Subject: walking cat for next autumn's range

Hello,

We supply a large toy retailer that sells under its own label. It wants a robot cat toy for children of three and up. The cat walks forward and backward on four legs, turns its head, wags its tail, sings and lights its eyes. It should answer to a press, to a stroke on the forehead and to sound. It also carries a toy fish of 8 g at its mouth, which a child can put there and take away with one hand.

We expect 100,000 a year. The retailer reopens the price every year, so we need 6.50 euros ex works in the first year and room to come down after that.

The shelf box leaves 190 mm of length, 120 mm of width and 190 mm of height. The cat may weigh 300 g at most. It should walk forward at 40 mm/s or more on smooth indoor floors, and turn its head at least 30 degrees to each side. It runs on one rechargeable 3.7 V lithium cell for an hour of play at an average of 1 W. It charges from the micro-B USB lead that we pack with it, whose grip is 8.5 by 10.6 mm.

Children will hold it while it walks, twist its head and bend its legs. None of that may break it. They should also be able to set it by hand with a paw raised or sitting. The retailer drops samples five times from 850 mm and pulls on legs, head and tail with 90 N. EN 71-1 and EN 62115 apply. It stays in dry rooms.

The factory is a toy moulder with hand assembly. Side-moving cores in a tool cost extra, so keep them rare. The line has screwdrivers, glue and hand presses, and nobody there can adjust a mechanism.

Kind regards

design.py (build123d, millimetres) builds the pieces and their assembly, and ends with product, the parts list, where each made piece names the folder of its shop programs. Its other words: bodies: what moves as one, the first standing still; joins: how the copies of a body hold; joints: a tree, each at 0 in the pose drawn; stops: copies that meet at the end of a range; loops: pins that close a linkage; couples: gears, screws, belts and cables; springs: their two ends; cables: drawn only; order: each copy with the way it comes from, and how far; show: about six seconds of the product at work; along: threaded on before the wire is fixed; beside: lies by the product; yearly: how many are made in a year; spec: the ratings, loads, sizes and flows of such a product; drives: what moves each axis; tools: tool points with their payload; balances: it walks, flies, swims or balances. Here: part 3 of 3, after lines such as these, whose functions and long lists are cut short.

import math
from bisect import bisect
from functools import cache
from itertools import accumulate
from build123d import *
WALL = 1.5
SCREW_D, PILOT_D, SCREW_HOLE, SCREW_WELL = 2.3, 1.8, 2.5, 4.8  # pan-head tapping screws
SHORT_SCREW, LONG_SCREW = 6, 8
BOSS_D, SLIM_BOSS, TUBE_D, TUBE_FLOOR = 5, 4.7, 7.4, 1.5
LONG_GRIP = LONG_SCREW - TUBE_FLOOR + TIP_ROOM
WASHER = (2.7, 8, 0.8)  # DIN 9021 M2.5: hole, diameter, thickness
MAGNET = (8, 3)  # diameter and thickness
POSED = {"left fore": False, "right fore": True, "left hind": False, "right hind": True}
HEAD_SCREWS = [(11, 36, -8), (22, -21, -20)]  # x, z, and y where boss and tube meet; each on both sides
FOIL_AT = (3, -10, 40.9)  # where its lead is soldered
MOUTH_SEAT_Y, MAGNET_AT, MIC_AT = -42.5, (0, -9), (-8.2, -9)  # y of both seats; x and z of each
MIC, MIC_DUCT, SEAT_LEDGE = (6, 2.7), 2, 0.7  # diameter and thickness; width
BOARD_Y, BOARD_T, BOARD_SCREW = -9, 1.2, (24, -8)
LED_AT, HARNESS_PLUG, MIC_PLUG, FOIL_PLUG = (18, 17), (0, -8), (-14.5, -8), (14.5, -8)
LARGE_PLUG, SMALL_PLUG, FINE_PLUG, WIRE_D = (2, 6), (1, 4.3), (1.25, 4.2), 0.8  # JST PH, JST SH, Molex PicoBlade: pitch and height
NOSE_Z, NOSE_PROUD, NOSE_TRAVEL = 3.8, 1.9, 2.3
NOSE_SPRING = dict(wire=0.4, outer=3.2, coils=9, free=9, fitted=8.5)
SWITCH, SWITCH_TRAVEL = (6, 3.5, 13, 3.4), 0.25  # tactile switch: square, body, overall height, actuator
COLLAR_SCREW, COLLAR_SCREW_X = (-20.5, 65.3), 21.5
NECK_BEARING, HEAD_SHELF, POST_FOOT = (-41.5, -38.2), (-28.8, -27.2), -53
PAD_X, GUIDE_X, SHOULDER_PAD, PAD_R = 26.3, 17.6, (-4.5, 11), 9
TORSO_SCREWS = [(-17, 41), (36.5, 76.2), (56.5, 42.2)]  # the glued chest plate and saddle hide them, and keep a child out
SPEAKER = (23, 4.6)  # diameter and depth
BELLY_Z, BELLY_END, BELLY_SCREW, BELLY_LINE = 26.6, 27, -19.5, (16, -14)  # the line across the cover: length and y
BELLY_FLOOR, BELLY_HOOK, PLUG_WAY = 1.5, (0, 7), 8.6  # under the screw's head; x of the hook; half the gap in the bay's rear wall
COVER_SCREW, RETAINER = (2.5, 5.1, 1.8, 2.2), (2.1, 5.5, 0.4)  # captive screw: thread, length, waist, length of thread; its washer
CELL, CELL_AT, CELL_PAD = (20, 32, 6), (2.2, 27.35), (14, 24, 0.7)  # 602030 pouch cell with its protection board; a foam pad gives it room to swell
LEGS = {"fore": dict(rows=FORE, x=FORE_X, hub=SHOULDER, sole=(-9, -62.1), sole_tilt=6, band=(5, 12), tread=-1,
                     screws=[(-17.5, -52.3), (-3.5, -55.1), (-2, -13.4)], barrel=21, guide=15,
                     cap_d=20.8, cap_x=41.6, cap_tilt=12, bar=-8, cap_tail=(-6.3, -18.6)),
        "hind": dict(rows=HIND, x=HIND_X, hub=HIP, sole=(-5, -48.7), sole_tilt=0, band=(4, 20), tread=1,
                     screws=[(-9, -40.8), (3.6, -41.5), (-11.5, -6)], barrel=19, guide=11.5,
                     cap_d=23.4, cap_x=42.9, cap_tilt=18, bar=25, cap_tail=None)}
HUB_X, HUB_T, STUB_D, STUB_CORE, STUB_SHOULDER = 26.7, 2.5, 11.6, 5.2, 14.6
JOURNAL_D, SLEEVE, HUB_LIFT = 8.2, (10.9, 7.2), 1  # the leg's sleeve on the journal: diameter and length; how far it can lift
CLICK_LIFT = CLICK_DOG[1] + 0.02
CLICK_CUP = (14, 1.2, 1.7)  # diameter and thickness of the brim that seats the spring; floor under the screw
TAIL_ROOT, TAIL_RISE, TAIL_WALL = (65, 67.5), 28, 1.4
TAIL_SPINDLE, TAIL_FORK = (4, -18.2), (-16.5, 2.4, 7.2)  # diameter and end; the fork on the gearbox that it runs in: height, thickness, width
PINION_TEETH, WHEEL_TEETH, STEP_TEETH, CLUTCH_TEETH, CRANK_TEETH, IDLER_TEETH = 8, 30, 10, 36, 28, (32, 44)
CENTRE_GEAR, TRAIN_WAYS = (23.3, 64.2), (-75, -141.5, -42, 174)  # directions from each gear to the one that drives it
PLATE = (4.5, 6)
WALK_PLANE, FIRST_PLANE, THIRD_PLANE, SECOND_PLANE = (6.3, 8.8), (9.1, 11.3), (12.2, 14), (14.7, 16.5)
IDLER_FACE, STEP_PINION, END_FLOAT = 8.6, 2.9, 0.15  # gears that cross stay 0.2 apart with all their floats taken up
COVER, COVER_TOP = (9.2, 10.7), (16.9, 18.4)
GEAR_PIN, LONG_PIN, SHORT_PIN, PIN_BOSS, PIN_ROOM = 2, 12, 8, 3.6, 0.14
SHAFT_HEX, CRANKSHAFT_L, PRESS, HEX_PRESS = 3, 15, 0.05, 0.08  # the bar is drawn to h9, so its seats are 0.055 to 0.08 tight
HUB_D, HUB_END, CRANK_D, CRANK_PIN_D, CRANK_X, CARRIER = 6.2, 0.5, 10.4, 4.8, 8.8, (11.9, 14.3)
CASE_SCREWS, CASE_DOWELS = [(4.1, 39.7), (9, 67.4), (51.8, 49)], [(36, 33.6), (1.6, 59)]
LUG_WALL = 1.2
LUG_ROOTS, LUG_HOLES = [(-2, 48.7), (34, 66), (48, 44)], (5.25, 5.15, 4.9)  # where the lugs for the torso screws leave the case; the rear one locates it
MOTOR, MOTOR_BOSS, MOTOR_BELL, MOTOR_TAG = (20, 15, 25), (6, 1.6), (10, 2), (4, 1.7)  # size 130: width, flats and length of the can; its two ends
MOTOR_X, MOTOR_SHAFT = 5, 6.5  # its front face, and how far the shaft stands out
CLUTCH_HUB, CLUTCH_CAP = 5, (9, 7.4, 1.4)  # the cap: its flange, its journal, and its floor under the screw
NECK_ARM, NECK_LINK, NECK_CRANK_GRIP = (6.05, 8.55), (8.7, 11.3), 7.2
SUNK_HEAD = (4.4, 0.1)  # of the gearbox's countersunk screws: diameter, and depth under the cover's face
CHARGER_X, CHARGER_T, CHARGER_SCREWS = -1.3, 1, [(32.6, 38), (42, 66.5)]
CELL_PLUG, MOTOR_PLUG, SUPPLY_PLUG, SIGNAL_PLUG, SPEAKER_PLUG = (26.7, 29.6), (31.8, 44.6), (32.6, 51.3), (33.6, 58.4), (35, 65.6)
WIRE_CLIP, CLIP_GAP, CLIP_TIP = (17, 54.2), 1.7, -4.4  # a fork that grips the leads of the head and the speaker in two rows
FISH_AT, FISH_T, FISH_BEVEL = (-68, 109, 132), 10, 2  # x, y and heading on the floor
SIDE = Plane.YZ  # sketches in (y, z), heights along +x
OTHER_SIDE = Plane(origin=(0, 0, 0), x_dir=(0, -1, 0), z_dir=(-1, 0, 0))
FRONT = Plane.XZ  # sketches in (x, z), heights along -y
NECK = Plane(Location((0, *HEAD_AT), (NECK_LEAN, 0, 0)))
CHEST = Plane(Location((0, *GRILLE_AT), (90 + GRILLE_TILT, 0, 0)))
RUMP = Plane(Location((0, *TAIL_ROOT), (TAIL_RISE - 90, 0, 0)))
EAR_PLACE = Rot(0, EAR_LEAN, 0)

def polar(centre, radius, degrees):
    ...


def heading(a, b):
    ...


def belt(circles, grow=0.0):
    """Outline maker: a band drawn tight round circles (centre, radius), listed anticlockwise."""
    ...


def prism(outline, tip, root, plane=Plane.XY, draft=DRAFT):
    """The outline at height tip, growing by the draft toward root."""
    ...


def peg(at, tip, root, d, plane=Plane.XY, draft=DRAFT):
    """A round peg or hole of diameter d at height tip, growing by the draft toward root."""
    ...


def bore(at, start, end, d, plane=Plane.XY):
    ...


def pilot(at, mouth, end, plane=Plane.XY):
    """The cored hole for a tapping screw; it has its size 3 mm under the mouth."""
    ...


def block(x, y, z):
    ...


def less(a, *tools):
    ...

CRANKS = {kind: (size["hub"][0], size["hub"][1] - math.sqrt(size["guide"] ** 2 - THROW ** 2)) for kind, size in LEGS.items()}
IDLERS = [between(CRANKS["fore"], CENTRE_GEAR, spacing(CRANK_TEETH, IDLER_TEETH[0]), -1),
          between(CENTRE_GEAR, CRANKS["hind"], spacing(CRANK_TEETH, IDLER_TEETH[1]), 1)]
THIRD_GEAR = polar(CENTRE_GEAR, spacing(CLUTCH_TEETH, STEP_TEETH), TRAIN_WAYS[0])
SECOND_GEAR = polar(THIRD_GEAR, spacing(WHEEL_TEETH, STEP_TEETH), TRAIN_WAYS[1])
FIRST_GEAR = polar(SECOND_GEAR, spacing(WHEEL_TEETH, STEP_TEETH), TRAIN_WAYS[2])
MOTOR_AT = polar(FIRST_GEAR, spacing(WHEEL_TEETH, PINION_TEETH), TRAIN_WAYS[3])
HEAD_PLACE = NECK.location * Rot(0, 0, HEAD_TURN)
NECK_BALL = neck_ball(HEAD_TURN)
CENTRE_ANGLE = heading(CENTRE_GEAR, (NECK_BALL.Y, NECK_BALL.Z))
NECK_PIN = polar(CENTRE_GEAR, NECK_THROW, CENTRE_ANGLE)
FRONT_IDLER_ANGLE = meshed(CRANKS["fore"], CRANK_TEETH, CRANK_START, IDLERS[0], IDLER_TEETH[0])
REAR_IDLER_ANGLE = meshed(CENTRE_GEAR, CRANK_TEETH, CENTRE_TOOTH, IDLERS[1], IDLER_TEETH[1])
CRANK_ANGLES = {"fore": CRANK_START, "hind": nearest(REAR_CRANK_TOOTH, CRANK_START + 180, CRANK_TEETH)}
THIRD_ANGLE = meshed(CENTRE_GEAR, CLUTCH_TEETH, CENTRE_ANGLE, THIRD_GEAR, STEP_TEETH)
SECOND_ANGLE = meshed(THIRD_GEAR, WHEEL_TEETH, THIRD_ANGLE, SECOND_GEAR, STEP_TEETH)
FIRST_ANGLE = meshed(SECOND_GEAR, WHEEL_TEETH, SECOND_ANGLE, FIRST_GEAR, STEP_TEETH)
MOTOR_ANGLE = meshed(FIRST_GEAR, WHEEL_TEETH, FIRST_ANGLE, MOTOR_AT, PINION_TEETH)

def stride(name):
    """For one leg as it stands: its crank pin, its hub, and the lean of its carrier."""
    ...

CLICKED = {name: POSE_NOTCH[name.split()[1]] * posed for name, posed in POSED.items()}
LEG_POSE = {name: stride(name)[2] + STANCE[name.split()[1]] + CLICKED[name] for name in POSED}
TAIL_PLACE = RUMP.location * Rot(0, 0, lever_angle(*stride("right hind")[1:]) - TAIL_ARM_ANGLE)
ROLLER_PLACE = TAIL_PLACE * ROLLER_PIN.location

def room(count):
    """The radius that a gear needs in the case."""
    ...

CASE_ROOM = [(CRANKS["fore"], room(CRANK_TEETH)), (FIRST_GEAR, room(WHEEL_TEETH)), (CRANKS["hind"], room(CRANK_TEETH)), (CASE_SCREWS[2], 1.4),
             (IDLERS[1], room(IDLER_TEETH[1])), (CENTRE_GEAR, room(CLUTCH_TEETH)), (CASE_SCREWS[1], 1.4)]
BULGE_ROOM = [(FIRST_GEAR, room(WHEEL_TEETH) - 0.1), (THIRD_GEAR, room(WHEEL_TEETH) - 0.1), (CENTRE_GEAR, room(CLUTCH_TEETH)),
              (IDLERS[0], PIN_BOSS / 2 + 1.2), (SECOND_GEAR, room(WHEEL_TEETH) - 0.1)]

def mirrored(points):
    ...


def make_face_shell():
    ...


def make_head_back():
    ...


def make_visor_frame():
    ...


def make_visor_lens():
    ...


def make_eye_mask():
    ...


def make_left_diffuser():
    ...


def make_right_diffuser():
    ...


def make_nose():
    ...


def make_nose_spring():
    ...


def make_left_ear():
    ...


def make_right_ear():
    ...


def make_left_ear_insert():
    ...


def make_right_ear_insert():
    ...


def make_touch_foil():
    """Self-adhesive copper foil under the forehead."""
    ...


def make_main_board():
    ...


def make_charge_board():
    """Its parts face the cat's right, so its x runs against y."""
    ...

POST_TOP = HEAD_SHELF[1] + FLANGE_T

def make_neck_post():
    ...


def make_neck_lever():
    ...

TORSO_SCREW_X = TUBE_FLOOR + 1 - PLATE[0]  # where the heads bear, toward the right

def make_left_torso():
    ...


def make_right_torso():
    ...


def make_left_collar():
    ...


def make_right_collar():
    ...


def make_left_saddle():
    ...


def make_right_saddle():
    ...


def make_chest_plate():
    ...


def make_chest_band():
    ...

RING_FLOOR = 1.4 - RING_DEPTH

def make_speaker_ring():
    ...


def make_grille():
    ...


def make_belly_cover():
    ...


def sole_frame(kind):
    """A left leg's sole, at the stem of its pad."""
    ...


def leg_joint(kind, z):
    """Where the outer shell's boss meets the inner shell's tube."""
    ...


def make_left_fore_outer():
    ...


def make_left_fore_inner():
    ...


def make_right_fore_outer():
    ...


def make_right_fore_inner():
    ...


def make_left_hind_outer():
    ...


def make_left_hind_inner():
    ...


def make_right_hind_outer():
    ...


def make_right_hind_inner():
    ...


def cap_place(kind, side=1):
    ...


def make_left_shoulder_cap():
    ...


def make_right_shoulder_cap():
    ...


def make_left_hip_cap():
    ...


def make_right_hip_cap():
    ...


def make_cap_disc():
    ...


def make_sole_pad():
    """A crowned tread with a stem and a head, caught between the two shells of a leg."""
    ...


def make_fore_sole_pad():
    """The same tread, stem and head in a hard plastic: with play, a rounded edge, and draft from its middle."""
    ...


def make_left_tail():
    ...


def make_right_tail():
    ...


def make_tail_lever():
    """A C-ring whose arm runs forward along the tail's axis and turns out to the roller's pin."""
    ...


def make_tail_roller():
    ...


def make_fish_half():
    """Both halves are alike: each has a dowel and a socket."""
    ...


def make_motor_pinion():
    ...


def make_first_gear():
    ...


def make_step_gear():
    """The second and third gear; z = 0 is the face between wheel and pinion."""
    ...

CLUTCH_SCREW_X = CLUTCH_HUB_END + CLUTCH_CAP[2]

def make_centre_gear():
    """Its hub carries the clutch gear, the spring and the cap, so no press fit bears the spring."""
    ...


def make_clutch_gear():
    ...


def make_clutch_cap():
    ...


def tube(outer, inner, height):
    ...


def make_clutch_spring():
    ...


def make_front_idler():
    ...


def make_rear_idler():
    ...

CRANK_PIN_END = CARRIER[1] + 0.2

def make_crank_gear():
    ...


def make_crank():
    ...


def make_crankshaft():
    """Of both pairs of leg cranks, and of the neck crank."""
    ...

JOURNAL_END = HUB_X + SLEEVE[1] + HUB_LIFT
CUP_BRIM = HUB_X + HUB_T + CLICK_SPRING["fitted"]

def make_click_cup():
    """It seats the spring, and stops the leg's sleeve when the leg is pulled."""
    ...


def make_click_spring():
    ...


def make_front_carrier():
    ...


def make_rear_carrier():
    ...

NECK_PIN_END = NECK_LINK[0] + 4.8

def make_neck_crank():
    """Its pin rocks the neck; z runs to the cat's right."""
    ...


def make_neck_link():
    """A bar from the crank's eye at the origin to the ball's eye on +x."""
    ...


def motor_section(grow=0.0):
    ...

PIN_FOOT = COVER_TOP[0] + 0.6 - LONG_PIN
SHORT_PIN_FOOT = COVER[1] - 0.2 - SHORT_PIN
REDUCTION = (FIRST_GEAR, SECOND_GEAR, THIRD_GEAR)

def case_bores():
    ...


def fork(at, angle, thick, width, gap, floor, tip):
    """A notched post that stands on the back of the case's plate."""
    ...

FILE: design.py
def make_gearbox_case():
    cradle = Plane(origin=(*MOTOR_AT, 0))
    undersides = (FIRST_PLANE[0], SECOND_PLANE[0] - STEP_PINION, THIRD_PLANE[0] - STEP_PINION)
    with BuildPart() as case:
        add(prism(belt(CASE_ROOM, WALL), COVER[0], PLATE[0]))
        add(prism(belt(CASE_ROOM), PLATE[1], COVER[0] + 1), mode=Mode.SUBTRACT)
        for at, near, hole in zip(TORSO_SCREWS, LUG_ROOTS, LUG_HOLES):
            add(less(prism(belt([(at, hole / 2 + LUG_WALL), (near, hole / 2 + LUG_WALL + 0.3)]), *PLATE, draft=0),
                     prism(belt(CASE_ROOM, WALL / 2), 0, 10, draft=0)))
        add([boss for at in CASE_SCREWS for boss in (bore(at, PLATE[1], COVER[0], SLIM_BOSS), peg(at, COVER[0] - LONG_GRIP, PLATE[0], SLIM_BOSS))])
        add([step for at in CASE_DOWELS for step in (bore(at, PLATE[1], COVER[0], PIN_BOSS), bore(at, COVER[0], COVER[1] - 0.1, GEAR_PIN))])
        add([peg(at, z - END_FLOAT, PLATE[1], PIN_BOSS) for at, z in zip(REDUCTION, undersides)])
        add([peg(at, SHORT_PIN_FOOT - 1, PLATE[0], PIN_BOSS + 0.4) for at in IDLERS])
        add([*(peg(at, 0.15 - CRANK_X, PLATE[0], HUB_D + 2.8) for at in CRANKS.values()),
             peg(CENTRE_GEAR, 0.25 - NECK_ARM[0], PLATE[0], HUB_D + 3.2)])
        add([peg(at, CHARGER_X, PLATE[0], BOSS_D) for at in CHARGER_SCREWS])
        add([fork(polar(TAIL_ROOT, TAIL_FORK[0], TAIL_RISE), TAIL_RISE, *TAIL_FORK[1:], TAIL_SPINDLE[0] + 0.15, TAIL_SPINDLE[0] / 2 + 0.3, -2.4),
             fork(WIRE_CLIP, 0, 3, CLIP_GAP + 2.6, CLIP_GAP, 1.3, CLIP_TIP)])
        add([prism(motor_section(1.2), -10, PLATE[0], cradle), prism(motor_section(1.4), *PLATE, cradle, 0)])
        add(prism(motor_section(0.05), MOTOR_X, -11, cradle), mode=Mode.SUBTRACT)
        add([*case_bores(), bore(MOTOR_AT, 0, PLATE[1] + 1, MOTOR_BOSS[0] - PRESS), *(bore(at, 0, 10, d) for at, d in zip(TORSO_SCREWS, LUG_HOLES))],
            mode=Mode.SUBTRACT)
        add([*(pilot(at, COVER[0], COVER[0] - LONG_GRIP) for at in CASE_SCREWS), *(pilot(at, CHARGER_X, PLATE[0] - 0.2) for at in CHARGER_SCREWS)],
            mode=Mode.SUBTRACT)
        add([*(bore(at, PIN_FOOT, 15, GEAR_PIN - PRESS) for at in REDUCTION), *(bore(at, SHORT_PIN_FOOT, 10, GEAR_PIN - PRESS) for at in IDLERS)],
            mode=Mode.SUBTRACT)
    return case.part


def bulge(out, low):
    """The room over the reduction gears, or a skin round it. Its top leans in under the cat's back."""
    eaves = Plane(origin=(0, CENTRE_GEAR[1] + room(CLUTCH_TEETH) + out, 12.4 + out / 4), z_dir=(0, 2, 1))
    return prism(belt(BULGE_ROOM, out * 0.85), COVER_TOP[0] + out, low).split(eaves, Keep.BOTTOM)


def make_gearbox_cover():
    tops = (SECOND_PLANE[1] + 0.1, SECOND_PLANE[1], THIRD_PLANE[1])
    with BuildPart() as cover:
        add([prism(belt(CASE_ROOM, WALL), *COVER, draft=0), bulge(WALL, COVER[1]),
             peg(IDLERS[1], SHORT_PIN_FOOT + SHORT_PIN + 0.9, COVER[1], PIN_BOSS + 0.4)])
        add(bulge(0, COVER[0] - 1), mode=Mode.SUBTRACT)
        add([*(peg(at, z + END_FLOAT, COVER_TOP[0] + 0.2, PIN_BOSS) for at, z in zip(REDUCTION, tops)),
             peg(IDLERS[0], COVER[0], COVER_TOP[0] + 0.2, PIN_BOSS)])
        add([*(bore(at, 0, 12, CRANK_D + 0.25) for at in CRANKS.values()), bore(CENTRE_GEAR, 12, 20, CLUTCH_CAP[1] + 0.15)], mode=Mode.SUBTRACT)
        add([*(bore(at, 0, 12, SCREW_HOLE) for at in CASE_SCREWS), *(bore(at, 0, 12, GEAR_PIN + PIN_ROOM) for at in CASE_DOWELS)], mode=Mode.SUBTRACT)
        add([peg(at, COVER[1] - SUNK_HEAD[1] - (SUNK_HEAD[0] - SCREW_HOLE) / 2, COVER[1], SCREW_HOLE, draft=45) for at in CASE_SCREWS], mode=Mode.SUBTRACT)
        add([bore(at, 0, PIN_FOOT + LONG_PIN + 0.1, GEAR_PIN + PIN_ROOM) for at in REDUCTION], mode=Mode.SUBTRACT)
        add([bore(at, 0, SHORT_PIN_FOOT + SHORT_PIN + 0.1, GEAR_PIN + PIN_ROOM) for at in IDLERS], mode=Mode.SUBTRACT)
    return cover.part



def turned(profile):
    with BuildPart() as part:
        with BuildSketch(Plane.XZ):
            Polygon(*profile, align=None)
        revolve(axis=Axis.Z)
    return part.part

def pan_screw(d, length, head_d, head_h, point):
    with BuildPart() as screw:
        add(turned([(0, -length), (point[0], -length), (d / 2, point[1] - length), (d / 2, 0),
                    (head_d / 2, 0), (head_d / 2, head_h / 2), (head_d / 3, head_h), (0, head_h)]))
        add([block((-w, w), (-h, h), (head_h / 2, head_h)) for w, h in ((1.1, 0.25), (0.25, 1.1))], mode=Mode.SUBTRACT)
    return screw.part


def make_screw():
    return pan_screw(SCREW_D, SHORT_SCREW, 4.4, 1.9, (0.25, 1.8))


def make_long_screw():
    return pan_screw(SCREW_D, LONG_SCREW, 4.4, 1.9, (0.25, 1.8))


def make_sunk_screw():
    """Its head's face is at z = 0."""
    r, cone = SCREW_D / 2, (SUNK_HEAD[0] - SCREW_D) / 2
    with BuildPart() as screw:
        add(turned([(0, -LONG_SCREW), (0.25, -LONG_SCREW), (r, 1.8 - LONG_SCREW), (r, -cone), (r + cone, 0), (0, 0)]))
        add([block((-w, w), (-h, h), (-0.8, 0)) for w, h in ((1.1, 0.25), (0.25, 1.1))], mode=Mode.SUBTRACT)
    return screw.part


def make_cover_screw():
    d, length, waist, thread = COVER_SCREW
    with BuildPart() as screw:
        add(pan_screw(d, length, 5, 1.7, (0.95, 0.3)))
        add(tube(d + 1, waist, length - thread).moved(Pos(0, 0, thread - length)), mode=Mode.SUBTRACT)
    return screw.part


def make_retainer():
    return tube(RETAINER[1], RETAINER[0], RETAINER[2])


def make_cover_nut():
    with BuildPart() as nut:
        with BuildSketch():
            RegularPolygon(2.5, 6, major_radius=False)
            Circle(1.25, mode=Mode.SUBTRACT)
        extrude(amount=2)
    return nut.part


def make_washer():
    return tube(WASHER[1], WASHER[0], WASHER[2])


def chamfered(d, length):
    return turned([(0, 0), (d / 2 - 0.2, 0), (d / 2, 0.2), (d / 2, length - 0.2), (d / 2 - 0.2, length), (0, length)])


def make_gear_pin():
    return chamfered(GEAR_PIN, LONG_PIN)


def make_idler_pin():
    return chamfered(GEAR_PIN, SHORT_PIN)


def make_magnet():
    return chamfered(*MAGNET)


def make_motor():
    """Size 130: the front face at z = 0, two solder tags at the back."""
    with BuildPart() as motor:
        add([prism(motor_section(), -MOTOR[2], 0, draft=0), bore((0, 0), 0, MOTOR_BOSS[1], MOTOR_BOSS[0]),
             bore((0, 0), -MOTOR[2] - MOTOR_BELL[1], -MOTOR[2], MOTOR_BELL[0])])
        add([block((x - 0.75, x + 0.75), (MOTOR[1] / 2, MOTOR[1] / 2 + 1.5), (MOTOR_TAG[1] - 0.2 - MOTOR[2], MOTOR_TAG[1] + 0.2 - MOTOR[2]))
             for x in (-MOTOR_TAG[0], MOTOR_TAG[0])])
        add(bore((0, 0), -MOTOR[2], 2, 2.06), mode=Mode.SUBTRACT)
    return motor.part


def make_motor_shaft():
    return chamfered(2, MOTOR[2] - 0.5 + MOTOR_SHAFT)


def make_cell():
    with BuildPart() as cell:
        Box(*CELL)
        fillet(cell.edges().filter_by(Axis.Y), 2)
    return cell.part


def make_cell_pad():
    with BuildPart() as pad:
        Box(*CELL_PAD, align=(Align.CENTER, Align.CENTER, Align.MIN))
    return pad.part


def make_speaker():
    r, depth = SPEAKER[0] / 2, SPEAKER[1]
    return turned([(0, -0.6), (r - 2, -0.6), (r - 1.2, 0), (r, 0), (r, -2), (6.5, -2), (6.5, -depth), (0, -depth)])


def make_microphone():
    return chamfered(*MIC)


def make_switch():
    with BuildPart() as body:
        Box(SWITCH[0], SWITCH[0], SWITCH[1], align=(Align.CENTER, Align.CENTER, Align.MIN))
        add(bore((0, 0), 1, SWITCH[1], SWITCH[3] + 0.1), mode=Mode.SUBTRACT)
    return body.part


def make_switch_plunger():
    return chamfered(SWITCH[3], SWITCH[2] - 1 - SWITCH_TRAVEL)


# ---------------------------------------------------------------- Where things sit

SIDES = {"left": 1, "right": -1}
PLUS_X, MINUS_X = (1, 0, 0), (-1, 0, 0)


def on_left(at, angle=0.0, x=0.0):
    return SIDE.location * Pos(*at, x) * Rot(0, 0, angle)


def on_right(at, angle=0.0, x=0.0):
    return OTHER_SIDE.location * Pos(-at[0], at[1], x) * Rot(0, 0, 180 - angle)


def outward(side, at, x):
    """On the axis through (y, z), x out from the middle, looking outward."""
    return (on_left if side == "left" else on_right)(at, 0, x)


def in_face(at, height, backward=False):
    return HEAD_PLACE * FRONT.location * Pos(*at, height) * Rot(180 * backward, 0, 0)


def hub_place(name):
    return Pos(0, *stride(name)[1]) * Rot(LEG_POSE[name], 0, 0)


def carrier_place(name):
    pin, hub, lean = stride(name)
    return on_left(hub, lean) if "left" in name else on_right(hub, 180 + lean)


def leg_screw_places(name):
    side, kind = name.split()
    return [hub_place(name) * outward(side, at, leg_joint(kind, at[1]) - TUBE_FLOOR) * Rot(180, 0, 0) for at in LEGS[kind]["screws"]]


def sole_place(name):
    side, kind = name.split()
    middle = sole_frame(kind)
    return hub_place(name) * Pos((SIDES[side] - 1) * middle.position.X, 0, 0) * middle * Rot(0, 0, 90 - 90 * SIDES[side] * LEGS[kind]["tread"])


def hub_cap_place(name):
    side, kind = name.split()
    return hub_place(name) * cap_place(kind, SIDES[side])


def disc_place(name):
    side, kind = name.split()
    return hub_cap_place(name) * Rot(0, 0, SIDES[side] * LEGS[kind]["bar"])


def point(place, at=(0, 0, 0)):
    return [round(v, 3) for v in (place * Pos(*at)).position]


def way(place, direction=(0, 0, 1)):
    return [round(v, 4) for v in (place * Pos(*direction)).position - place.position]


LEFT_EAR, RIGHT_EAR = HEAD_PLACE * EAR_PLACE, HEAD_PLACE * EAR_PLACE.inverse()
MAIN_BOARD, CHARGE_BOARD = in_face((0, 0), -BOARD_Y - BOARD_T), OTHER_SIDE.location * Pos(0, 0, -CHARGER_X)
SWITCH_PLACE = in_face((0, NOSE_Z), -BOARD_Y)
SPEAKER_PLACE = CHEST.location * Pos(0, 0, RING_FLOOR + 2)
SHAFTS = [*((CRANKS[kind], CRANK_ANGLES[kind], -CRANKSHAFT_L / 2) for kind in LEGS), (CENTRE_GEAR, CENTRE_ANGLE, -NECK_CRANK_GRIP)]
MOTOR_PLACE = on_left(MOTOR_AT, 0, MOTOR_X)
FISH_PLACE = Pos(*FISH_AT[:2], FISH_T / 2) * Rot(0, 0, FISH_AT[2])
HOME = Location()
WAGGED = TAIL_PLACE * RUMP.location.inverse()

if __name__ == "__main__":
    screw, washer, magnet, step_gear, gear_pin = make_screw(), make_washer(), make_magnet(), make_step_gear(), make_gear_pin()
    sunk_screw, click_spring, click_cup = make_sunk_screw(), make_click_spring(), make_click_cup()
    crank_gear, crank, crankshaft, front_carrier, rear_carrier = make_crank_gear(), make_crank(), make_crankshaft(), make_front_carrier(), make_rear_carrier()
    fore_sole_pad = make_fore_sole_pad()
    sole_pad, cap_disc, fish_half, long_screw, idler_pin = make_sole_pad(), make_cap_disc(), make_fish_half(), make_long_screw(), make_idler_pin()
    assembly = Compound(children=[
        HOME * make_right_torso(),  # Right torso-1
        HOME * make_left_torso(),  # Left torso-1
        *[on_right(at, 0, TORSO_SCREW_X) * long_screw for at in TORSO_SCREWS],  # Torso screw
        HOME * make_left_collar(),  # Left collar-1
        HOME * make_right_collar(),  # Right collar-1
        on_right(COLLAR_SCREW, 0, COLLAR_SCREW_X + TUBE_FLOOR) * long_screw,  # Collar screw-1
        HOME * make_left_saddle(),  # Left saddle-1
        HOME * make_right_saddle(),  # Right saddle-1
        HOME * make_chest_plate(),  # Chest plate-1
        HOME * make_chest_band(),  # Chest band-1
        CHEST.location * make_speaker_ring(),  # Speaker ring-1
        SPEAKER_PLACE * make_speaker(),  # Speaker-1
        CHEST.location * make_grille(),  # Grille-1
        Pos(0, *CELL_AT) * make_cell(),  # Cell-1
        Pos(0, CELL_AT[0], CELL_AT[1] + CELL[2] / 2) * make_cell_pad(),  # Cell pad-1
        HOME * make_belly_cover(),  # Belly cover-1
        Pos(0, BELLY_SCREW, BELLY_Z - BELLY_FLOOR) * Rot(180, 0, 0) * make_cover_screw(),  # Cover screw-1
        Pos(0, BELLY_SCREW, BELLY_Z - RETAINER[2] - 0.1) * make_retainer(),  # Retaining washer-1
        Pos(0, BELLY_SCREW, BELLY_Z + 1.25) * make_cover_nut(),  # Cover nut-1
        SIDE.location * make_gearbox_case(),  # Gearbox case-1
        SIDE.location * make_gearbox_cover(),  # Gearbox cover-1
        *[on_left(at, 0, COVER[1] - SUNK_HEAD[1]) * sunk_screw for at in CASE_SCREWS],  # Gearbox screw
        *[on_left(at, 0, PIN_FOOT) * gear_pin for at in REDUCTION],  # Gear pin
        *[on_left(at, 0, SHORT_PIN_FOOT) * idler_pin for at in IDLERS],  # Idler pin
        MOTOR_PLACE * make_motor(),  # Motor-1
        MOTOR_PLACE * Pos(0, 0, 0.5 - MOTOR[2]) * make_motor_shaft(),  # Motor shaft-1
        on_left(MOTOR_AT, MOTOR_ANGLE) * make_motor_pinion(),  # Motor pinion-1
        on_left(FIRST_GEAR, FIRST_ANGLE) * make_first_gear(),  # First gear-1
        on_left(SECOND_GEAR, SECOND_ANGLE, SECOND_PLANE[0]) * step_gear,  # Step gear-1
        on_left(THIRD_GEAR, THIRD_ANGLE, THIRD_PLANE[0]) * step_gear,  # Step gear-2
        on_left(CENTRE_GEAR, CENTRE_ANGLE) * make_clutch_gear(),  # Clutch gear-1
        on_left(CENTRE_GEAR, 0, FIRST_PLANE[1]) * make_clutch_spring(),  # Clutch spring-1
        on_left(CENTRE_GEAR, CENTRE_ANGLE) * make_clutch_cap(),  # Clutch cap-1
        on_left(CENTRE_GEAR, CENTRE_ANGLE) * make_centre_gear(),  # Centre gear-1
        on_left(CENTRE_GEAR, 0, CLUTCH_SCREW_X) * long_screw,  # Clutch screw-1
        on_left(IDLERS[0], FRONT_IDLER_ANGLE) * make_front_idler(),  # Front idler-1
        on_left(IDLERS[1], REAR_IDLER_ANGLE) * make_rear_idler(),  # Rear idler-1
        *[on_left(CRANKS[kind], CRANK_ANGLES[kind]) * crank_gear for kind in LEGS],  # Crank gear
        *[on_left(*place) * crankshaft for place in SHAFTS],  # Crankshaft
        *[on_right(CRANKS[kind], CRANK_ANGLES[kind] + 180) * crank for kind in LEGS],  # Crank
        *[carrier_place(f"{side} fore") * front_carrier for side in SIDES],  # Front carrier
        *[carrier_place(f"{side} hind") * rear_carrier for side in SIDES],  # Rear carrier
        *[outward(name.split()[0], stride(name)[0], CRANK_PIN_END) * washer for name in LEG_POSE],  # Crank washer
        *[outward(name.split()[0], stride(name)[0], CRANK_PIN_END + WASHER[2]) * screw for name in LEG_POSE],  # Crank screw
        on_right(CENTRE_GEAR, CENTRE_ANGLE) * make_neck_crank(),  # Neck crank-1
        on_right(NECK_PIN, heading(NECK_PIN, (NECK_BALL.Y, NECK_BALL.Z))) * make_neck_link(),  # Neck link-1
        on_right(NECK_PIN, 0, NECK_PIN_END) * washer,  # Link washer-1
        on_right(NECK_PIN, 0, NECK_PIN_END + WASHER[2]) * screw,  # Link screw-1
        CHARGE_BOARD * make_charge_board(),  # Charge board-1
        *[on_right(at, 0, CHARGER_T - CHARGER_X) * screw for at in CHARGER_SCREWS],  # Charge board screw
        HEAD_PLACE * make_neck_post(),  # Neck post-1
        HEAD_PLACE * make_neck_lever(),  # Neck lever-1
        HEAD_PLACE * make_face_shell(),  # Face shell-1
        HEAD_PLACE * make_head_back(),  # Head back-1
        *[in_face((x, z), -y - TUBE_FLOOR, True) * long_screw for x, z, y in mirrored(HEAD_SCREWS)],  # Head screw
        HEAD_PLACE * make_visor_frame(),  # Visor frame-1
        HEAD_PLACE * make_visor_lens(),  # Visor lens-1
        HEAD_PLACE * make_eye_mask(),  # Eye mask-1
        HEAD_PLACE * make_left_diffuser(),  # Left eye diffuser-1
        HEAD_PLACE * make_right_diffuser(),  # Right eye diffuser-1
        HEAD_PLACE * make_nose(),  # Nose button-1
        HEAD_PLACE * make_touch_foil(),  # Touch foil-1
        in_face(MIC_AT, -MOUTH_SEAT_Y - MIC[1]) * make_microphone(),  # Microphone-1
        in_face(MAGNET_AT, -MOUTH_SEAT_Y - MAGNET[1]) * magnet,  # Magnet-1
        MAIN_BOARD * make_main_board(),  # Main board-1
        *[in_face(at, -BOARD_Y - BOARD_T, True) * screw for at in mirrored([BOARD_SCREW])],  # Main board screw
        SWITCH_PLACE * make_switch(),  # Switch-1
        SWITCH_PLACE * Pos(0, 0, 1 + SWITCH_TRAVEL) * make_switch_plunger(),  # Switch plunger-1
        SWITCH_PLACE * Pos(0, 0, SWITCH[2]) * make_nose_spring(),  # Nose spring-1
        LEFT_EAR * make_left_ear(),  # Left ear-1
        RIGHT_EAR * make_right_ear(),  # Right ear-1
        LEFT_EAR * make_left_ear_insert(),  # Left ear insert-1
        RIGHT_EAR * make_right_ear_insert(),  # Right ear insert-1
        hub_place("left fore") * make_left_fore_outer(),  # Left foreleg outer-1
        hub_place("left fore") * make_left_fore_inner(),  # Left foreleg inner-1
        hub_place("right fore") * make_right_fore_outer(),  # Right foreleg outer-1
        hub_place("right fore") * make_right_fore_inner(),  # Right foreleg inner-1
        hub_place("left hind") * make_left_hind_outer(),  # Left hind leg outer-1
        hub_place("left hind") * make_left_hind_inner(),  # Left hind leg inner-1
        hub_place("right hind") * make_right_hind_outer(),  # Right hind leg outer-1
        hub_place("right hind") * make_right_hind_inner(),  # Right hind leg inner-1
        *[place * long_screw for name in LEG_POSE for place in leg_screw_places(name)],  # Leg screw
        *[sole_place(f"{side} fore") * fore_sole_pad for side in SIDES],  # Fore sole pad
        *[sole_place(f"{side} hind") * sole_pad for side in SIDES],  # Sole pad
        *[outward(name.split()[0], stride(name)[1], HUB_X + HUB_T) * click_spring for name in LEG_POSE],  # Click spring
        *[carrier_place(name) * click_cup for name in LEG_POSE],  # Click cup
        *[outward(name.split()[0], stride(name)[1], JOURNAL_END + CLICK_CUP[2]) * long_screw for name in LEG_POSE],  # Hub screw
        hub_cap_place("left fore") * make_left_shoulder_cap(),  # Left shoulder cap-1
        hub_cap_place("right fore") * make_right_shoulder_cap(),  # Right shoulder cap-1
        hub_cap_place("left hind") * make_left_hip_cap(),  # Left hip cap-1
        hub_cap_place("right hind") * make_right_hip_cap(),  # Right hip cap-1
        *[disc_place(name) * cap_disc for name in LEG_POSE],  # Cap disc
        TAIL_PLACE * make_tail_lever(),  # Tail lever-1
        ROLLER_PLACE * make_tail_roller(),  # Tail roller-1
        WAGGED * make_left_tail(),  # Left tail half-1
        WAGGED * make_right_tail(),  # Right tail half-1
        FISH_PLACE * fish_half,  # Fish half-1
        FISH_PLACE * Rot(180, 0, 0) * fish_half,  # Fish half-2
        FISH_PLACE * Pos(0, 0, FISH_T / 2 - WALL - MAGNET[1]) * magnet,  # Magnet-2
    ])


# ---------------------------------------------------------------- The product

WHITE, PINK, IVORY, GREY = "#f4f4f2 plastic", "#e0587c plastic", "#ece8da plastic", "#6c6c6e plastic"
ABS, ACETAL, NYLON = "ABS", "acetal (POM)", "PA6"
MADE = [(ABS, WHITE, "Right torso, Left torso, Belly cover, Chest plate, Grille, Face shell, Head back, Left ear, Right ear, "
                     "Left foreleg outer, Left foreleg inner, Right foreleg outer, Right foreleg inner, Left hind leg outer, "
                     "Left hind leg inner, Right hind leg outer, Right hind leg inner, Cap disc, Left tail half, Right tail half, Fish half"),
        (ABS, PINK, "Left collar, Right collar, Left saddle, Right saddle, Speaker ring, Visor frame, Left ear insert, Right ear insert, "
                    "Left shoulder cap, Right shoulder cap, Left hip cap, Right hip cap"),
        (ABS, "#1c1c1e plastic", "Chest band"), (ABS, GREY, "Nose button"),
        (ABS, "#0c0c38 plastic", "Eye mask"), (NYLON, "#b9bcc0 plastic", "Gearbox case, Gearbox cover"),
        ("PC", "#0a0a28 clear", "Visor lens"), ("PC", "#4fd2e6 plastic", "Left eye diffuser, Right eye diffuser"),
        ("TPE", "#e4e4e2 rubber", "Sole pad"), (ACETAL, WHITE, "Fore sole pad"),
        (ACETAL, IVORY, "Motor pinion, Step gear, Centre gear, Crank gear, Crank, Neck crank, Clutch cap, Click cup, "
                        "Neck post, Neck lever, Tail lever"),
        (NYLON, IVORY, "First gear, Clutch gear, Front idler, Rear idler, Front carrier, Rear carrier, Neck link, Tail roller"),
        ("stainless steel 303", "stainless steel", "Crankshaft"), ("stainless steel 304", "stainless steel", "Clutch spring, Nose spring"),
        ("spring steel", "spring steel", "Click spring"), ("FR4", "green plastic", "Main board, Charge board")]
MOTOR_NAME = (f"DC motor size 130, 3.7 V, 8100 rpm, 0.25 A, stall 0.9 A, suppressed by a ring varistor, knurled shaft 2 x {MOTOR_SHAFT}, "
              "with leads and JST PH plug")
SWITCH_NAME = "tactile switch 6 x 6 x 13 with return spring, 1.6 N, 12 V 50 mA"
BOUGHT = {**{name: {"bought": f"TAPPING {SCREW_D}x{SHORT_SCREW}"}
             for name in ("Crank screw", "Link screw", "Charge board screw", "Main board screw")},
          **{name: {"bought": f"TAPPING {SCREW_D}x{LONG_SCREW}"}
             for name in ("Torso screw", "Collar screw", "Clutch screw", "Head screw", "Leg screw", "Hub screw")},
          **{name: {"bought": "DIN 9021 washer M2.5, 2.7 x 8 x 0.8", "material": "mild steel S235", "finish": "zinc steel"}
             for name in ("Crank washer", "Link washer")},
          "Gearbox screw": {"bought": f"countersunk tapping screw for plastics {SCREW_D} x {LONG_SCREW}", "material": "mild steel S235",
                            "finish": "zinc steel",
                            "threads": [{"male": True, "d": SCREW_D, "pitch": -1, "from": [0, 0, -1.1], "to": [0, 0, -LONG_SCREW]}]},
          "Cover screw": {"bought": "captive pan head screw M2.5 x 5 with waisted shank", "material": "mild steel S235", "finish": "zinc steel",
                          "threads": [{"male": True, "d": COVER_SCREW[0], "pitch": 0.45,
                                       "from": [0, 0, COVER_SCREW[3] - COVER_SCREW[1]], "to": [0, 0, -COVER_SCREW[1]]}]},
          "Retaining washer": {"bought": "nylon retaining washer for captive screws M2.5, 2.1 x 5.5 x 0.4", "material": NYLON, "finish": IVORY,
                               "flexible": True},
          "Cover nut": {"bought": "ISO4032 M2.5"},
          "Gear pin": {"bought": f"ISO2338 {GEAR_PIN}x{LONG_PIN}"},
          "Idler pin": {"bought": f"ISO2338 {GEAR_PIN}x{SHORT_PIN}"}, "Magnet": {"bought": "MAGNET 8x3"},
          "Motor": {"bought": MOTOR_NAME, "finish": "zinc steel", "grams": 16},
          "Motor shaft": {"bought": MOTOR_NAME, "finish": "stainless steel", "grams": 0.8},
          "Switch": {"bought": SWITCH_NAME, "finish": "black plastic", "grams": 0.3},
          "Switch plunger": {"bought": SWITCH_NAME, "finish": "black plastic", "grams": 0.1},
          "Cell": {"bought": "lithium polymer cell 602030, 3.7 V 300 mAh, 5 C, with protection circuit, thermistor, leads and JST PH plug",
                   "finish": "aluminium", "grams": 7},
          "Cell pad": {"bought": "self-adhesive foam pad 14 x 24 x 1", "material": "foam", "finish": "black rubber", "grams": 0.05},
          "Speaker": {"bought": "speaker 23 mm, 8 ohm 0.5 W, with leads and PicoBlade plug", "finish": "black plastic", "grams": 3},
          "Microphone": {"bought": "electret microphone 6 x 2.7, 3 V, with leads and JST PH plug", "finish": "aluminium", "grams": 0.2},
          "Touch foil": {"bought": "self-adhesive copper foil 12 x 14, with lead and PicoBlade plug", "material": "copper",
                         "finish": "copper", "grams": 0.1}}


def copies(name, numbers):
    return [f"{name}-{n}" for n in numbers]


def ones(names):
    return [f"{name}-1" for name in names.split(", ")]


def hinge(name, on, moves, at, **more):
    return {"name": name, "type": "hinge", "on": on, "moves": moves, "at": [0, *at], "axis": PLUS_X, **more}


def put(names, direction=None, travel=30):
    step = {"put": ones(names) if isinstance(names, str) else names}
    return {**step, "from": list(direction), "travel": travel} if direction else step


def group(name, *steps):
    return {"group": name, "steps": list(steps)}


# A click joint has no stop of its own that a hand could shear off: the leg turns until it meets the head or another leg.
# It rests only in its notches, and lifts off its dogs between them.
LEG_ENDS = {"left fore": [(-79.5, "Left foreleg inner, Face shell"), (30.6, "Left foreleg inner, Left hind leg outer")],
            "right fore": [(-44.3, "Right foreleg inner, Face shell"), (66.4, "Right foreleg inner, Right hind leg outer")],
            "left hind": [(-50.8, "Left hind leg inner, Left foreleg outer"), (226.2, "Left hind leg inner, Left foreleg outer")],
            "right hind": [(-53.9, "Right hind leg inner, Right foreleg outer"), (241.7, "Right hind leg inner, Right foreleg outer")]}


class Leg:
    """The copies and joints of one leg."""

    def __init__(self, number, name):
        side, kind = name.split()
        word = f"{side.title()} {'foreleg' if kind == 'fore' else 'hind leg'}"
        self.name, self.kind, self.body, self.crank = name, kind, word.lower(), "front crank" if kind == "fore" else "rear crank"
        self.joint = f"{side} {'shoulder' if kind == 'fore' else 'hip'}"
        self.outer, self.inner, self.cap = f"{word} outer-1", f"{word} inner-1", f"{self.joint.capitalize()} cap-1"
        self.carrier = f"{'Front' if kind == 'fore' else 'Rear'} carrier-{1 + (side == 'right')}"
        self.pad = f"{'Fore sole' if kind == 'fore' else 'Sole'} pad-{1 + (side == 'right')}"
        self.disc, self.spring, self.cup, self.screw, self.crank_washer, self.crank_screw = (
            f"{piece}-{number}" for piece in ("Cap disc", "Click spring", "Click cup", "Hub screw", "Crank washer", "Crank screw"))
        self.screws = copies("Leg screw", range(3 * number - 2, 3 * number + 1))
        self.out, self.inward = (SIDES[side], 0, 0), (-SIDES[side], 0, 0)
        self.pin, self.hub = stride(name)[:2]
        self.turn, self.lift = f"{self.joint}.turn", f"{self.joint}.slide"

    def click_joint(self):
        return {"name": self.joint, "type": "turn-slide", "on": f"{self.name} carrier", "moves": self.body,
                "at": [self.out[0] * (HUB_X + SLEEVE[1] / 2), *self.hub], "axis": self.out, "about": PLUS_X,
                "range": {"slide": [0, HUB_LIFT], "turn": [end for end, pair in LEG_ENDS[self.name]]},
                "after": {self.lift: CLICK_LIFT}, "holds_by": [self.carrier, self.inner], "lifted": True}

    def stops(self):
        return [*({"joint": self.turn, "at": end, "between": ones(pair)} for end, pair in LEG_ENDS[self.name]),
                {"joint": self.lift, "at": 0, "between": [self.inner, self.carrier]},
                {"joint": self.lift, "at": HUB_LIFT, "between": [self.inner, self.cup]}]

    def click_spring(self):
        return {"copy": self.spring, "from": [self.body, [self.out[0] * (HUB_X + HUB_T), *self.hub]],
                "to": [f"{self.name} carrier", [self.out[0] * CUP_BRIM, *self.hub]]}

    def carrier_steps(self):
        return [put([copy], self.out, 15) for copy in (self.carrier, self.crank_washer, self.crank_screw)]

    def steps(self):
        cap_way = way(hub_cap_place(self.name))
        return [group(self.body, put([self.inner]), put([self.pad], self.out, 15), put([self.outer], self.out), put(self.screws, self.inward, 20)),
                put([f"@{self.body}"], self.out),
                *(put([copy], self.out, 25) for copy in (self.spring, self.cup, self.screw)),
                put([self.cap], cap_way, 15), put([self.disc], cap_way, 10)]


def wire(colour, *through):
    return {"d": WIRE_D, "finish": f"{colour} plastic", "through": list(through)}


def in_head(at, direction):
    return ["head", point(HEAD_PLACE, at), way(HEAD_PLACE, direction)]


def in_torso(at, direction, frame=HOME):
    return ["torso", point(frame, at), way(frame, Vector(direction).normalized())]


def along_row(size, pin, pins):
    return (pin - (pins + 1) / 2) * size[0]


def from_plug(plug, size, pin, pins):
    """Where a wire leaves a plug on the back of the main board."""
    return in_head((plug[0] + along_row(size, pin, pins), BOARD_Y + BOARD_T + size[1], plug[1]), (0, 1, 0))


def into_plug(plug, size, pin, pins):
    """Where a wire enters an upright plug of the charge board."""
    return in_torso((CHARGER_FACE - size[1], plug[0], plug[1] - along_row(size, pin, pins)), PLUS_X)


def through_neck(pin):
    """One of six wires: a slack loop behind the main board, then down the hollow post."""
    lane = ((pin - 1) // 2 * 1.1 - 1.1, (pin - 1) % 2 * 1.1 - 0.55)
    return [from_plug(HARNESS_PLUG, LARGE_PLUG, pin, 6), in_head(((pin - 3.5) * 1.3, 8, -13), (0, 0, -1)),
            in_head((*lane, POST_TOP + 1.5), (0, 0, -1)), in_torso((*lane, POST_FOOT - 0.3), (0, 0, -1), NECK.location)]


def through_clip(number):
    """One of eight wires, between the motor and the neck crank."""
    x, z = (number - 1) // 2 * 0.9 - 1.9, WIRE_CLIP[1] + ((number - 1) % 2 - 0.5) * (CLIP_GAP - WIRE_D - 0.06)
    return [in_torso((x, WIRE_CLIP[0] + y, z), (0, 1, 0)) for y in (-2, 2)]


def beside_crank(number, plug, size, pin, pins):
    """From the clip, under the neck crank and up behind it to a plug."""
    z = plug[1] - along_row(size, pin, pins)
    rise = [in_torso((-10.2 + number % 2, plug[0] + 1, z - 4), (0, 0, 1))] if z > WIRE_CLIP[1] + 8 else []
    return [*through_clip(number), in_torso((-9.5 + (number - 1) // 2 * 0.9, 28.5, 51.5 + number % 2), (-0.6, 1, 0)), *rise, into_plug(plug, size, pin, pins)]


def to_sensor(plug, size, pin, *through):
    """From a sensor's plug, round the lower edge of the main board to the face."""
    x = plug[0] + along_row(size, pin, 2)
    return [from_plug(plug, size, pin, 2), in_head((x, 2.5, -12), (0, 0, -1)),
            in_head((x, -3, -16), (0, -1, 0)), in_head((0.86 * x, -12, -15), (0, -1, 0.2)), *through]


CHARGER_FACE = CHARGER_X - CHARGER_T
POLES = {1: -1, 2: 1}
NECK_ENDS = [*((SUPPLY_PLUG, SMALL_PLUG, pin, 2) for pin in POLES), *((SIGNAL_PLUG, SMALL_PLUG, pin, 4) for pin in range(1, 5))]
NECK_LEADS = [[*through_neck(number), *beside_crank(number, *end)] for number, end in enumerate(NECK_ENDS, 1)]
SPEAKER_LEADS = [[in_torso((pole * 3, 0, -SPEAKER[1]), (0, 0, -1), SPEAKER_PLACE), in_torso((0.4, -4, 55 + pole * 0.5), (0, 1, 0.1)),
                  *beside_crank(6 + pin, SPEAKER_PLUG, FINE_PLUG, pin, 2)] for pin, pole in POLES.items()]
MOTOR_LEADS = [[in_torso((MOTOR_X + MOTOR_TAG[1] - MOTOR[2] + 0.2, MOTOR_AT[0] + pole * MOTOR_TAG[0], MOTOR_AT[1] + MOTOR[1] / 2 + 1), (1, 0, 0.2)),
                in_torso((-13.5 - pole * 0.6, 25, 50.2), (0, 1, -0.2)), into_plug(MOTOR_PLUG, LARGE_PLUG, pin, 2)] for pin, pole in POLES.items()]
CELL_LEADS = [[in_torso((3 + pole * 0.6, CELL_AT[0] + CELL[1] / 2, CELL_AT[1] - 1), (0, 1, 0)),  # a slack loop: the cell is plugged in outside its bay
               in_torso((11.5, 25.5 - pole * 0.6, 27.4), (1, 0, 0.3)), in_torso((9, 22 - pole * 0.6, 29.8), (-1, 0, 0)),
               in_torso((-2, 21 - pole * 0.6, 29.8), (-1, 0, 0)),
               in_torso((CHARGER_FACE - 3, CELL_PLUG[0], CELL_PLUG[1] + along_row(LARGE_PLUG, pin, 2)), (0, 1, 0))] for pin, pole in POLES.items()]
MIC_LEADS = [to_sensor(MIC_PLUG, LARGE_PLUG, pin, in_head((MIC_AT[0] + pole * 1.2, MOUTH_SEAT_Y + MIC[1], MIC_AT[1]), (0, -1, 0)))
             for pin, pole in POLES.items()]
FOIL_LEAD = to_sensor(FOIL_PLUG, FINE_PLUG, 1, in_head((10, -17, -4), (0, 0, 1)), in_head((6, -14, 26), (-0.1, 0.1, 1)), in_head(FOIL_AT, (0, 0, 1)))
FOUR_LEGS = [Leg(number, name) for number, name in enumerate(LEG_POSE, 1)]
FORWARD, BACKWARD, CHEST_WAY = way(HEAD_PLACE, (0, -1, 0)), way(HEAD_PLACE, (0, 1, 0)), way(CHEST.location)
RATIOS = [("third gear", "walk", CLUTCH_TEETH / STEP_TEETH, "Step gear-2", "Clutch gear-1"),
          ("second gear", "third gear", WHEEL_TEETH / STEP_TEETH, "Step gear-1", "Step gear-2"),
          ("first gear", "second gear", WHEEL_TEETH / STEP_TEETH, "First gear-1", "Step gear-1"),
          ("motor", "first gear", WHEEL_TEETH / PINION_TEETH, "Motor pinion-1", "First gear-1"),
          ("front idler", "walk", CRANK_TEETH / IDLER_TEETH[0], "Front idler-1", "Centre gear-1"),
          ("front crank", "front idler", IDLER_TEETH[0] / CRANK_TEETH, "Crank gear-1", "Front idler-1"),
          ("rear idler", "walk", CRANK_TEETH / IDLER_TEETH[1], "Rear idler-1", "Centre gear-1"),
          ("rear crank", "rear idler", IDLER_TEETH[1] / CRANK_TEETH, "Crank gear-2", "Rear idler-1")]
PINS = [*copies("Gear pin", (1, 2, 3)), *copies("Idler pin", (1, 2))]
WALKING = {limb.turn: -CLICKED[limb.name] for limb in FOUR_LEGS if POSED[limb.name]}
LIFTS = [limb.lift for limb in FOUR_LEGS if POSED[limb.name]]
SPINDLES = {"motor": MOTOR_AT, "first gear": FIRST_GEAR, "second gear": SECOND_GEAR,
            "third gear": THIRD_GEAR, "front idler": IDLERS[0], "rear idler": IDLERS[1],
            "front crank": CRANKS["fore"], "rear crank": CRANKS["hind"]}

product = {
    "name": "Robot cat toy",
    "yearly": 100000,
    "pieces": {**{name: {"folder": name.lower().replace(" ", "_"), "material": material, "finish": finish}
                  for material, finish, names in MADE for name in names.split(", ")}, **BOUGHT},

    "bodies": {
        "torso": ones("Right torso, Left torso"),
        "centre shaft": ["Crankshaft-3", *ones("Centre gear, Clutch gear, Clutch spring, Clutch cap, Clutch screw, Neck crank, Link washer, Link screw")],
        "motor": ones("Motor shaft, Motor pinion"), "first gear": ["First gear-1"], "second gear": ["Step gear-1"], "third gear": ["Step gear-2"],
        "front idler": ["Front idler-1"], "rear idler": ["Rear idler-1"],
        **{body: [f"Crank gear-{n}", f"Crankshaft-{n}", f"Crank-{n}",
                  *(copy for limb in FOUR_LEGS if limb.crank == body for copy in (limb.crank_washer, limb.crank_screw))]
           for n, body in enumerate(("front crank", "rear crank"), 1)},
        **{f"{limb.name} carrier": [limb.carrier, limb.spring, limb.cup, limb.screw] for limb in FOUR_LEGS},
        **{limb.body: [limb.inner, limb.outer, limb.pad, limb.cap, limb.disc, *limb.screws] for limb in FOUR_LEGS},
        "neck link": ["Neck link-1"], "tail roller": ["Tail roller-1"],
        "head": [*ones("Neck post, Neck lever, Face shell, Head back, Visor frame, Visor lens, Eye mask, Left eye diffuser, Right eye diffuser, "
                       "Touch foil, Microphone, Magnet, Main board, Switch, Left ear, Right ear, Left ear insert, Right ear insert"),
                 *copies("Head screw", range(1, 5)), *copies("Main board screw", (1, 2))],
        "nose": ones("Nose button, Nose spring"), "plunger": ["Switch plunger-1"],
        "tail": ones("Tail lever, Left tail half, Right tail half"),
    },
    "joins": [
        *([*ones(pair), "glue"] for pair in ("Left saddle, Left torso", "Right saddle, Right torso", "Left collar, Right collar",
                                             "Chest plate, Left torso", "Chest band, Left torso", "Speaker ring, Left torso",
                                             "Grille, Speaker ring", "Visor frame, Face shell", "Visor lens, Visor frame",
                                             "Eye mask, Face shell", "Left eye diffuser, Eye mask", "Right eye diffuser, Eye mask",
                                             "Cell pad, Cell", "Touch foil, Face shell", "Microphone, Face shell", "Magnet, Face shell",
                                             "Left ear, Head back", "Right ear, Head back", "Left tail half, Right tail half",
                                             "Left ear insert, Left ear", "Right ear insert, Right ear")),
        *([a, b, "glue"] for limb in FOUR_LEGS for a, b in ((limb.cap, limb.outer), (limb.disc, limb.cap))),
        ["Fish half-1", "Fish half-2", "glue"], ["Magnet-2", "Fish half-1", "glue"], ["Switch-1", "Main board-1", "solder"],
        *([*ones(pair), "snap"] for pair in ("Neck lever, Neck post", "Tail lever, Left tail half", "Tail lever, Right tail half")),
        *([*ones(pair), "press"] for pair in ("Motor, Gearbox case", "Motor pinion, Motor shaft")),
        *([hub, "Crankshaft-3", "press"] for hub in ones("Centre gear, Neck crank")),
        *([pin, "Gearbox case-1", "press"] for pin in PINS),
        *([f"{hub}-{n}", f"Crankshaft-{n}", "press"] for hub in ("Crank gear", "Crank") for n in (1, 2)),
    ],
    "joints": [
        hinge("walk", "torso", "centre shaft", CENTRE_GEAR, after=WALKING),
        *(hinge(name, "torso", name, at) for name, at in SPINDLES.items()),
        *(hinge(f"{limb.name} carrier", limb.crank, f"{limb.name} carrier", limb.pin) for limb in FOUR_LEGS),
        *(limb.click_joint() for limb in FOUR_LEGS),
        hinge("neck link", "centre shaft", "neck link", NECK_PIN),
        {"name": "neck", "type": "hinge", "on": "torso", "moves": "head",
         "at": point(NECK.location, (0, 0, NECK_BEARING[1])), "axis": way(NECK.location)},
        {"name": "tail", "type": "hinge", "on": "torso", "moves": "tail", "at": point(RUMP.location), "axis": way(RUMP.location)},
        {"name": "tail roller", "type": "slide", "on": "tail", "moves": "tail roller", "at": point(ROLLER_PLACE), "axis": way(ROLLER_PLACE)},
        *({"name": name, "type": "slide", "on": "head", "moves": name, "at": point(SWITCH_PLACE, (0, 0, SWITCH[2])), "axis": BACKWARD,
           "range": [0, travel]} for name, travel in (("nose", NOSE_TRAVEL), ("plunger", SWITCH_TRAVEL))),
    ],
    "stops": [*(stop for limb in FOUR_LEGS for stop in limb.stops()),
              {"joint": "nose", "at": 0, "between": ones("Nose button, Face shell")},
              {"joint": "nose", "at": NOSE_TRAVEL, "between": ones("Nose button, Switch")},
              {"joint": "plunger", "at": SWITCH_TRAVEL, "between": ones("Switch plunger, Switch")}],
    "springs": [*(limb.click_spring() for limb in FOUR_LEGS),
                {"copy": "Nose spring-1", "from": ["plunger", point(SWITCH_PLACE, (0, 0, SWITCH[2]))],
                 "to": ["nose", point(SWITCH_PLACE, (0, 0, SWITCH[2] + NOSE_SPRING["fitted"]))]}],
    "loops": [*({"type": "slot", "between": ["torso", f"{limb.name} carrier"],
                 "at": [limb.out[0] * (PAD_X + GUIDE_X) / 2, *limb.hub], "axis": PLUS_X, "along": [0, 0, 1]} for limb in FOUR_LEGS),
              {"type": "slot", "between": ["neck link", "head"], "at": list(NECK_BALL), "axis": [0, 0, 1], "along": PLUS_X},
              {"type": "slot", "between": ["right hind carrier", "tail roller"], "at": point(ROLLER_PLACE), "axis": PLUS_X,
               "along": [0, *polar((0, 0), 1, TAIL_RISE + stride("right hind")[2])]}],
    "couples": [{"follows": follows, "drive": drive, "ratio": -ratio, "between": [a, b]} for follows, drive, ratio, a, b in RATIOS],
    "drives": [{"joint": "walk", "by": ones("Motor, Motor shaft"), "rated": 0.04, "peak": 0.063, "speed": 400}],  # at 0.25 A; the clutch sets the peak
    # Rails: 5 V 0.15 A from the USB socket feeds the charger. The cell gives 3.7 V, 0.45 A in play and 1.35 A for a moment at a start in song,
    # by a JST PH plug (2 A) and a resettable fuse of 0.75 A, to the charge board. A regulator on the main board makes 3.0 V, 20 mA.
    # Motor: DRV8837 bridge (1.8 A) on the charge board, by a JST PH plug; a resettable fuse of 0.35 A trips when it stalls.
    # Speaker: PAM8302 on the charge board, by a PicoBlade plug. The cell's own protection circuit reads its thermistor, so two wires leave it.
    # Neck: two supply wires (60 mA) and four signals (motor 1 and 2, awake, sound), on two JST SH plugs that pass through the post.
    # Microphone and touch foil: controller inputs, each by its own plug. The nose switch and the eye lamps sit on the main board.
    "cables": [
        *(wire(colour, *lead) for colour, lead in zip(("red", "black", "blue", "yellow", "white", "green"), NECK_LEADS)),
        *(wire(colour, *lead) for pair in (CELL_LEADS, MOTOR_LEADS, SPEAKER_LEADS, MIC_LEADS) for colour, lead in zip(("red", "black"), pair)),
        wire("orange", *FOIL_LEAD),
    ],
    "tools": [{"on": "Magnet-1", "at": point(HEAD_PLACE, (MAGNET_AT[0], MOUTH_SEAT_Y, MAGNET_AT[1])), "payload_kg": 0.008}],  # the fish
    "balances": True,
    "beside": ["Fish half-1", "Fish half-2", "Magnet-2"],
    "order": [
        group("gearbox", put("Gearbox case"), put(PINS, PLUS_X, 15), put("Motor, Motor shaft", MINUS_X), put("Motor pinion", PLUS_X, 15),
              *(step for n in (1, 2) for step in (group(f"crankshaft {n}", put([f"Crank gear-{n}"]), put([f"Crankshaft-{n}"], MINUS_X, 15)),
                                                  put([f"@crankshaft {n}"], PLUS_X))),
              group("clutch", put("Centre gear"), put(["Crankshaft-3"], MINUS_X, 15), put("Clutch gear", PLUS_X, 15)),
              put("Front idler, Rear idler", PLUS_X, 20), put(["@clutch"], PLUS_X),
              put("First gear", PLUS_X, 15), put(["Step gear-2"], PLUS_X, 15), put(["Step gear-1"], PLUS_X, 15),
              put("Clutch spring", PLUS_X, 15), put("Clutch cap", PLUS_X, 10), put("Clutch screw", PLUS_X, 15),
              put("Gearbox cover", PLUS_X, 15), put(copies("Gearbox screw", range(1, 4)), PLUS_X, 15), put(copies("Crank", (1, 2)), MINUS_X, 15),
              put("Neck crank", MINUS_X, 15),  # pressed on with the head of the clutch screw on the anvil
              put("Charge board", MINUS_X), put(copies("Charge board screw", (1, 2)), MINUS_X),
              *(step for limb in FOUR_LEGS[::2] for step in limb.carrier_steps())),
        group("head", put("Face shell"), group("eyes", put("Eye mask"), put("Left eye diffuser, Right eye diffuser", BACKWARD)),
              put(["@eyes"], BACKWARD, 50),
              put("Visor lens", FORWARD), put("Visor frame", FORWARD, 40), put("Nose button, Microphone, Magnet, Touch foil", BACKWARD, 55),
              put("Nose spring", BACKWARD, 35),
              group("main board", put("Main board"), put("Switch, Switch plunger", FORWARD, 20)),
              put(["@main board"], BACKWARD), put(copies("Main board screw", (1, 2)), BACKWARD),
              group("neck", put("Neck post"), put("Neck lever", way(HEAD_PLACE, (0, 0, -1)), 10)), put(["@neck"], BACKWARD),
              group("back of the head", put("Head back"), put("Left ear", way(LEFT_EAR)), put("Right ear", way(RIGHT_EAR)),
                    put("Left ear insert, Right ear insert", FORWARD, 15)),
              put(["@back of the head"], BACKWARD, 40), put(copies("Head screw", range(1, 5)), BACKWARD, 60)),
        group("tail", put("Left tail half"), put("Right tail half", way(TAIL_PLACE, MINUS_X), 20), put("Tail lever", way(TAIL_PLACE, (0, 0, -1)), 20)),
        group("speaker", put("Speaker ring"), put("Speaker", CHEST_WAY, 15), put("Grille", CHEST_WAY, 15)),
        # The left half lies in a nest that also holds head and tail. All leads are plugged and clipped before the right half goes on.
        put("Left torso"), put(["@gearbox"], MINUS_X, 60), put(["@head"], MINUS_X, 90), put(["@tail"], MINUS_X, 50), put(["@speaker"], MINUS_X, 40),
        put("Neck link", MINUS_X, 20), put("Link washer", MINUS_X, 10), put("Link screw", MINUS_X, 15), put("Tail roller", way(ROLLER_PLACE), 10),
        *(step for limb in FOUR_LEGS[1::2] for step in limb.carrier_steps()), put("Cover nut", MINUS_X), put("Right torso", MINUS_X, 60),
        put(copies("Torso screw", range(1, 4)), MINUS_X, 40),
        group("chest trim", put("Chest plate"), put("Chest band", CHEST_WAY)), put(["@chest trim"], CHEST_WAY),  # the speaker ring locates it
        put("Left collar", PLUS_X, 50), put("Right collar", MINUS_X, 50), put("Collar screw", MINUS_X, 15),
        put("Left saddle", PLUS_X, 40), put("Right saddle", MINUS_X, 40),
        group("padded cell", put("Cell"), put("Cell pad", (0, 0, 1), 10)), put(["@padded cell"], (0, 0, -1)),
        group("door", put("Belly cover"), put("Retaining washer", (0, 0, 1), 10)),
        {"put": ["@door"], "path": [[0, -2.5, 0], [0, 0, -20]]}, put("Cover screw", (0, 0, -1), 15),
        *(step for limb in FOUR_LEGS for step in limb.steps()),
        group("fish", put("Fish half"), put(["Magnet-2"], (0, 0, -1), 10), put(["Fish half-2"], (0, 0, -1), 10)), put(["@fish"], (0, 0, 1), 10),
    ],
    "show": [{"move": dict.fromkeys(LIFTS, CLICK_LIFT), "seconds": 0.1}, {"move": WALKING, "seconds": 0.8},
             {"move": dict.fromkeys(LIFTS, 0), "seconds": 0.1}, {"move": {"nose": 1.2, "plunger": SWITCH_TRAVEL}, "seconds": 0.2},
             {"move": {"nose": 0, "plunger": 0}, "seconds": 0.2},
             {"light": True, "seconds": 0.6}, {"move": {"walk": 1440}, "seconds": 4, "steady": True}],
    "spec": {"grams": 250, "volts": 3.7, "watts": 1, "run_hours": 1},
}
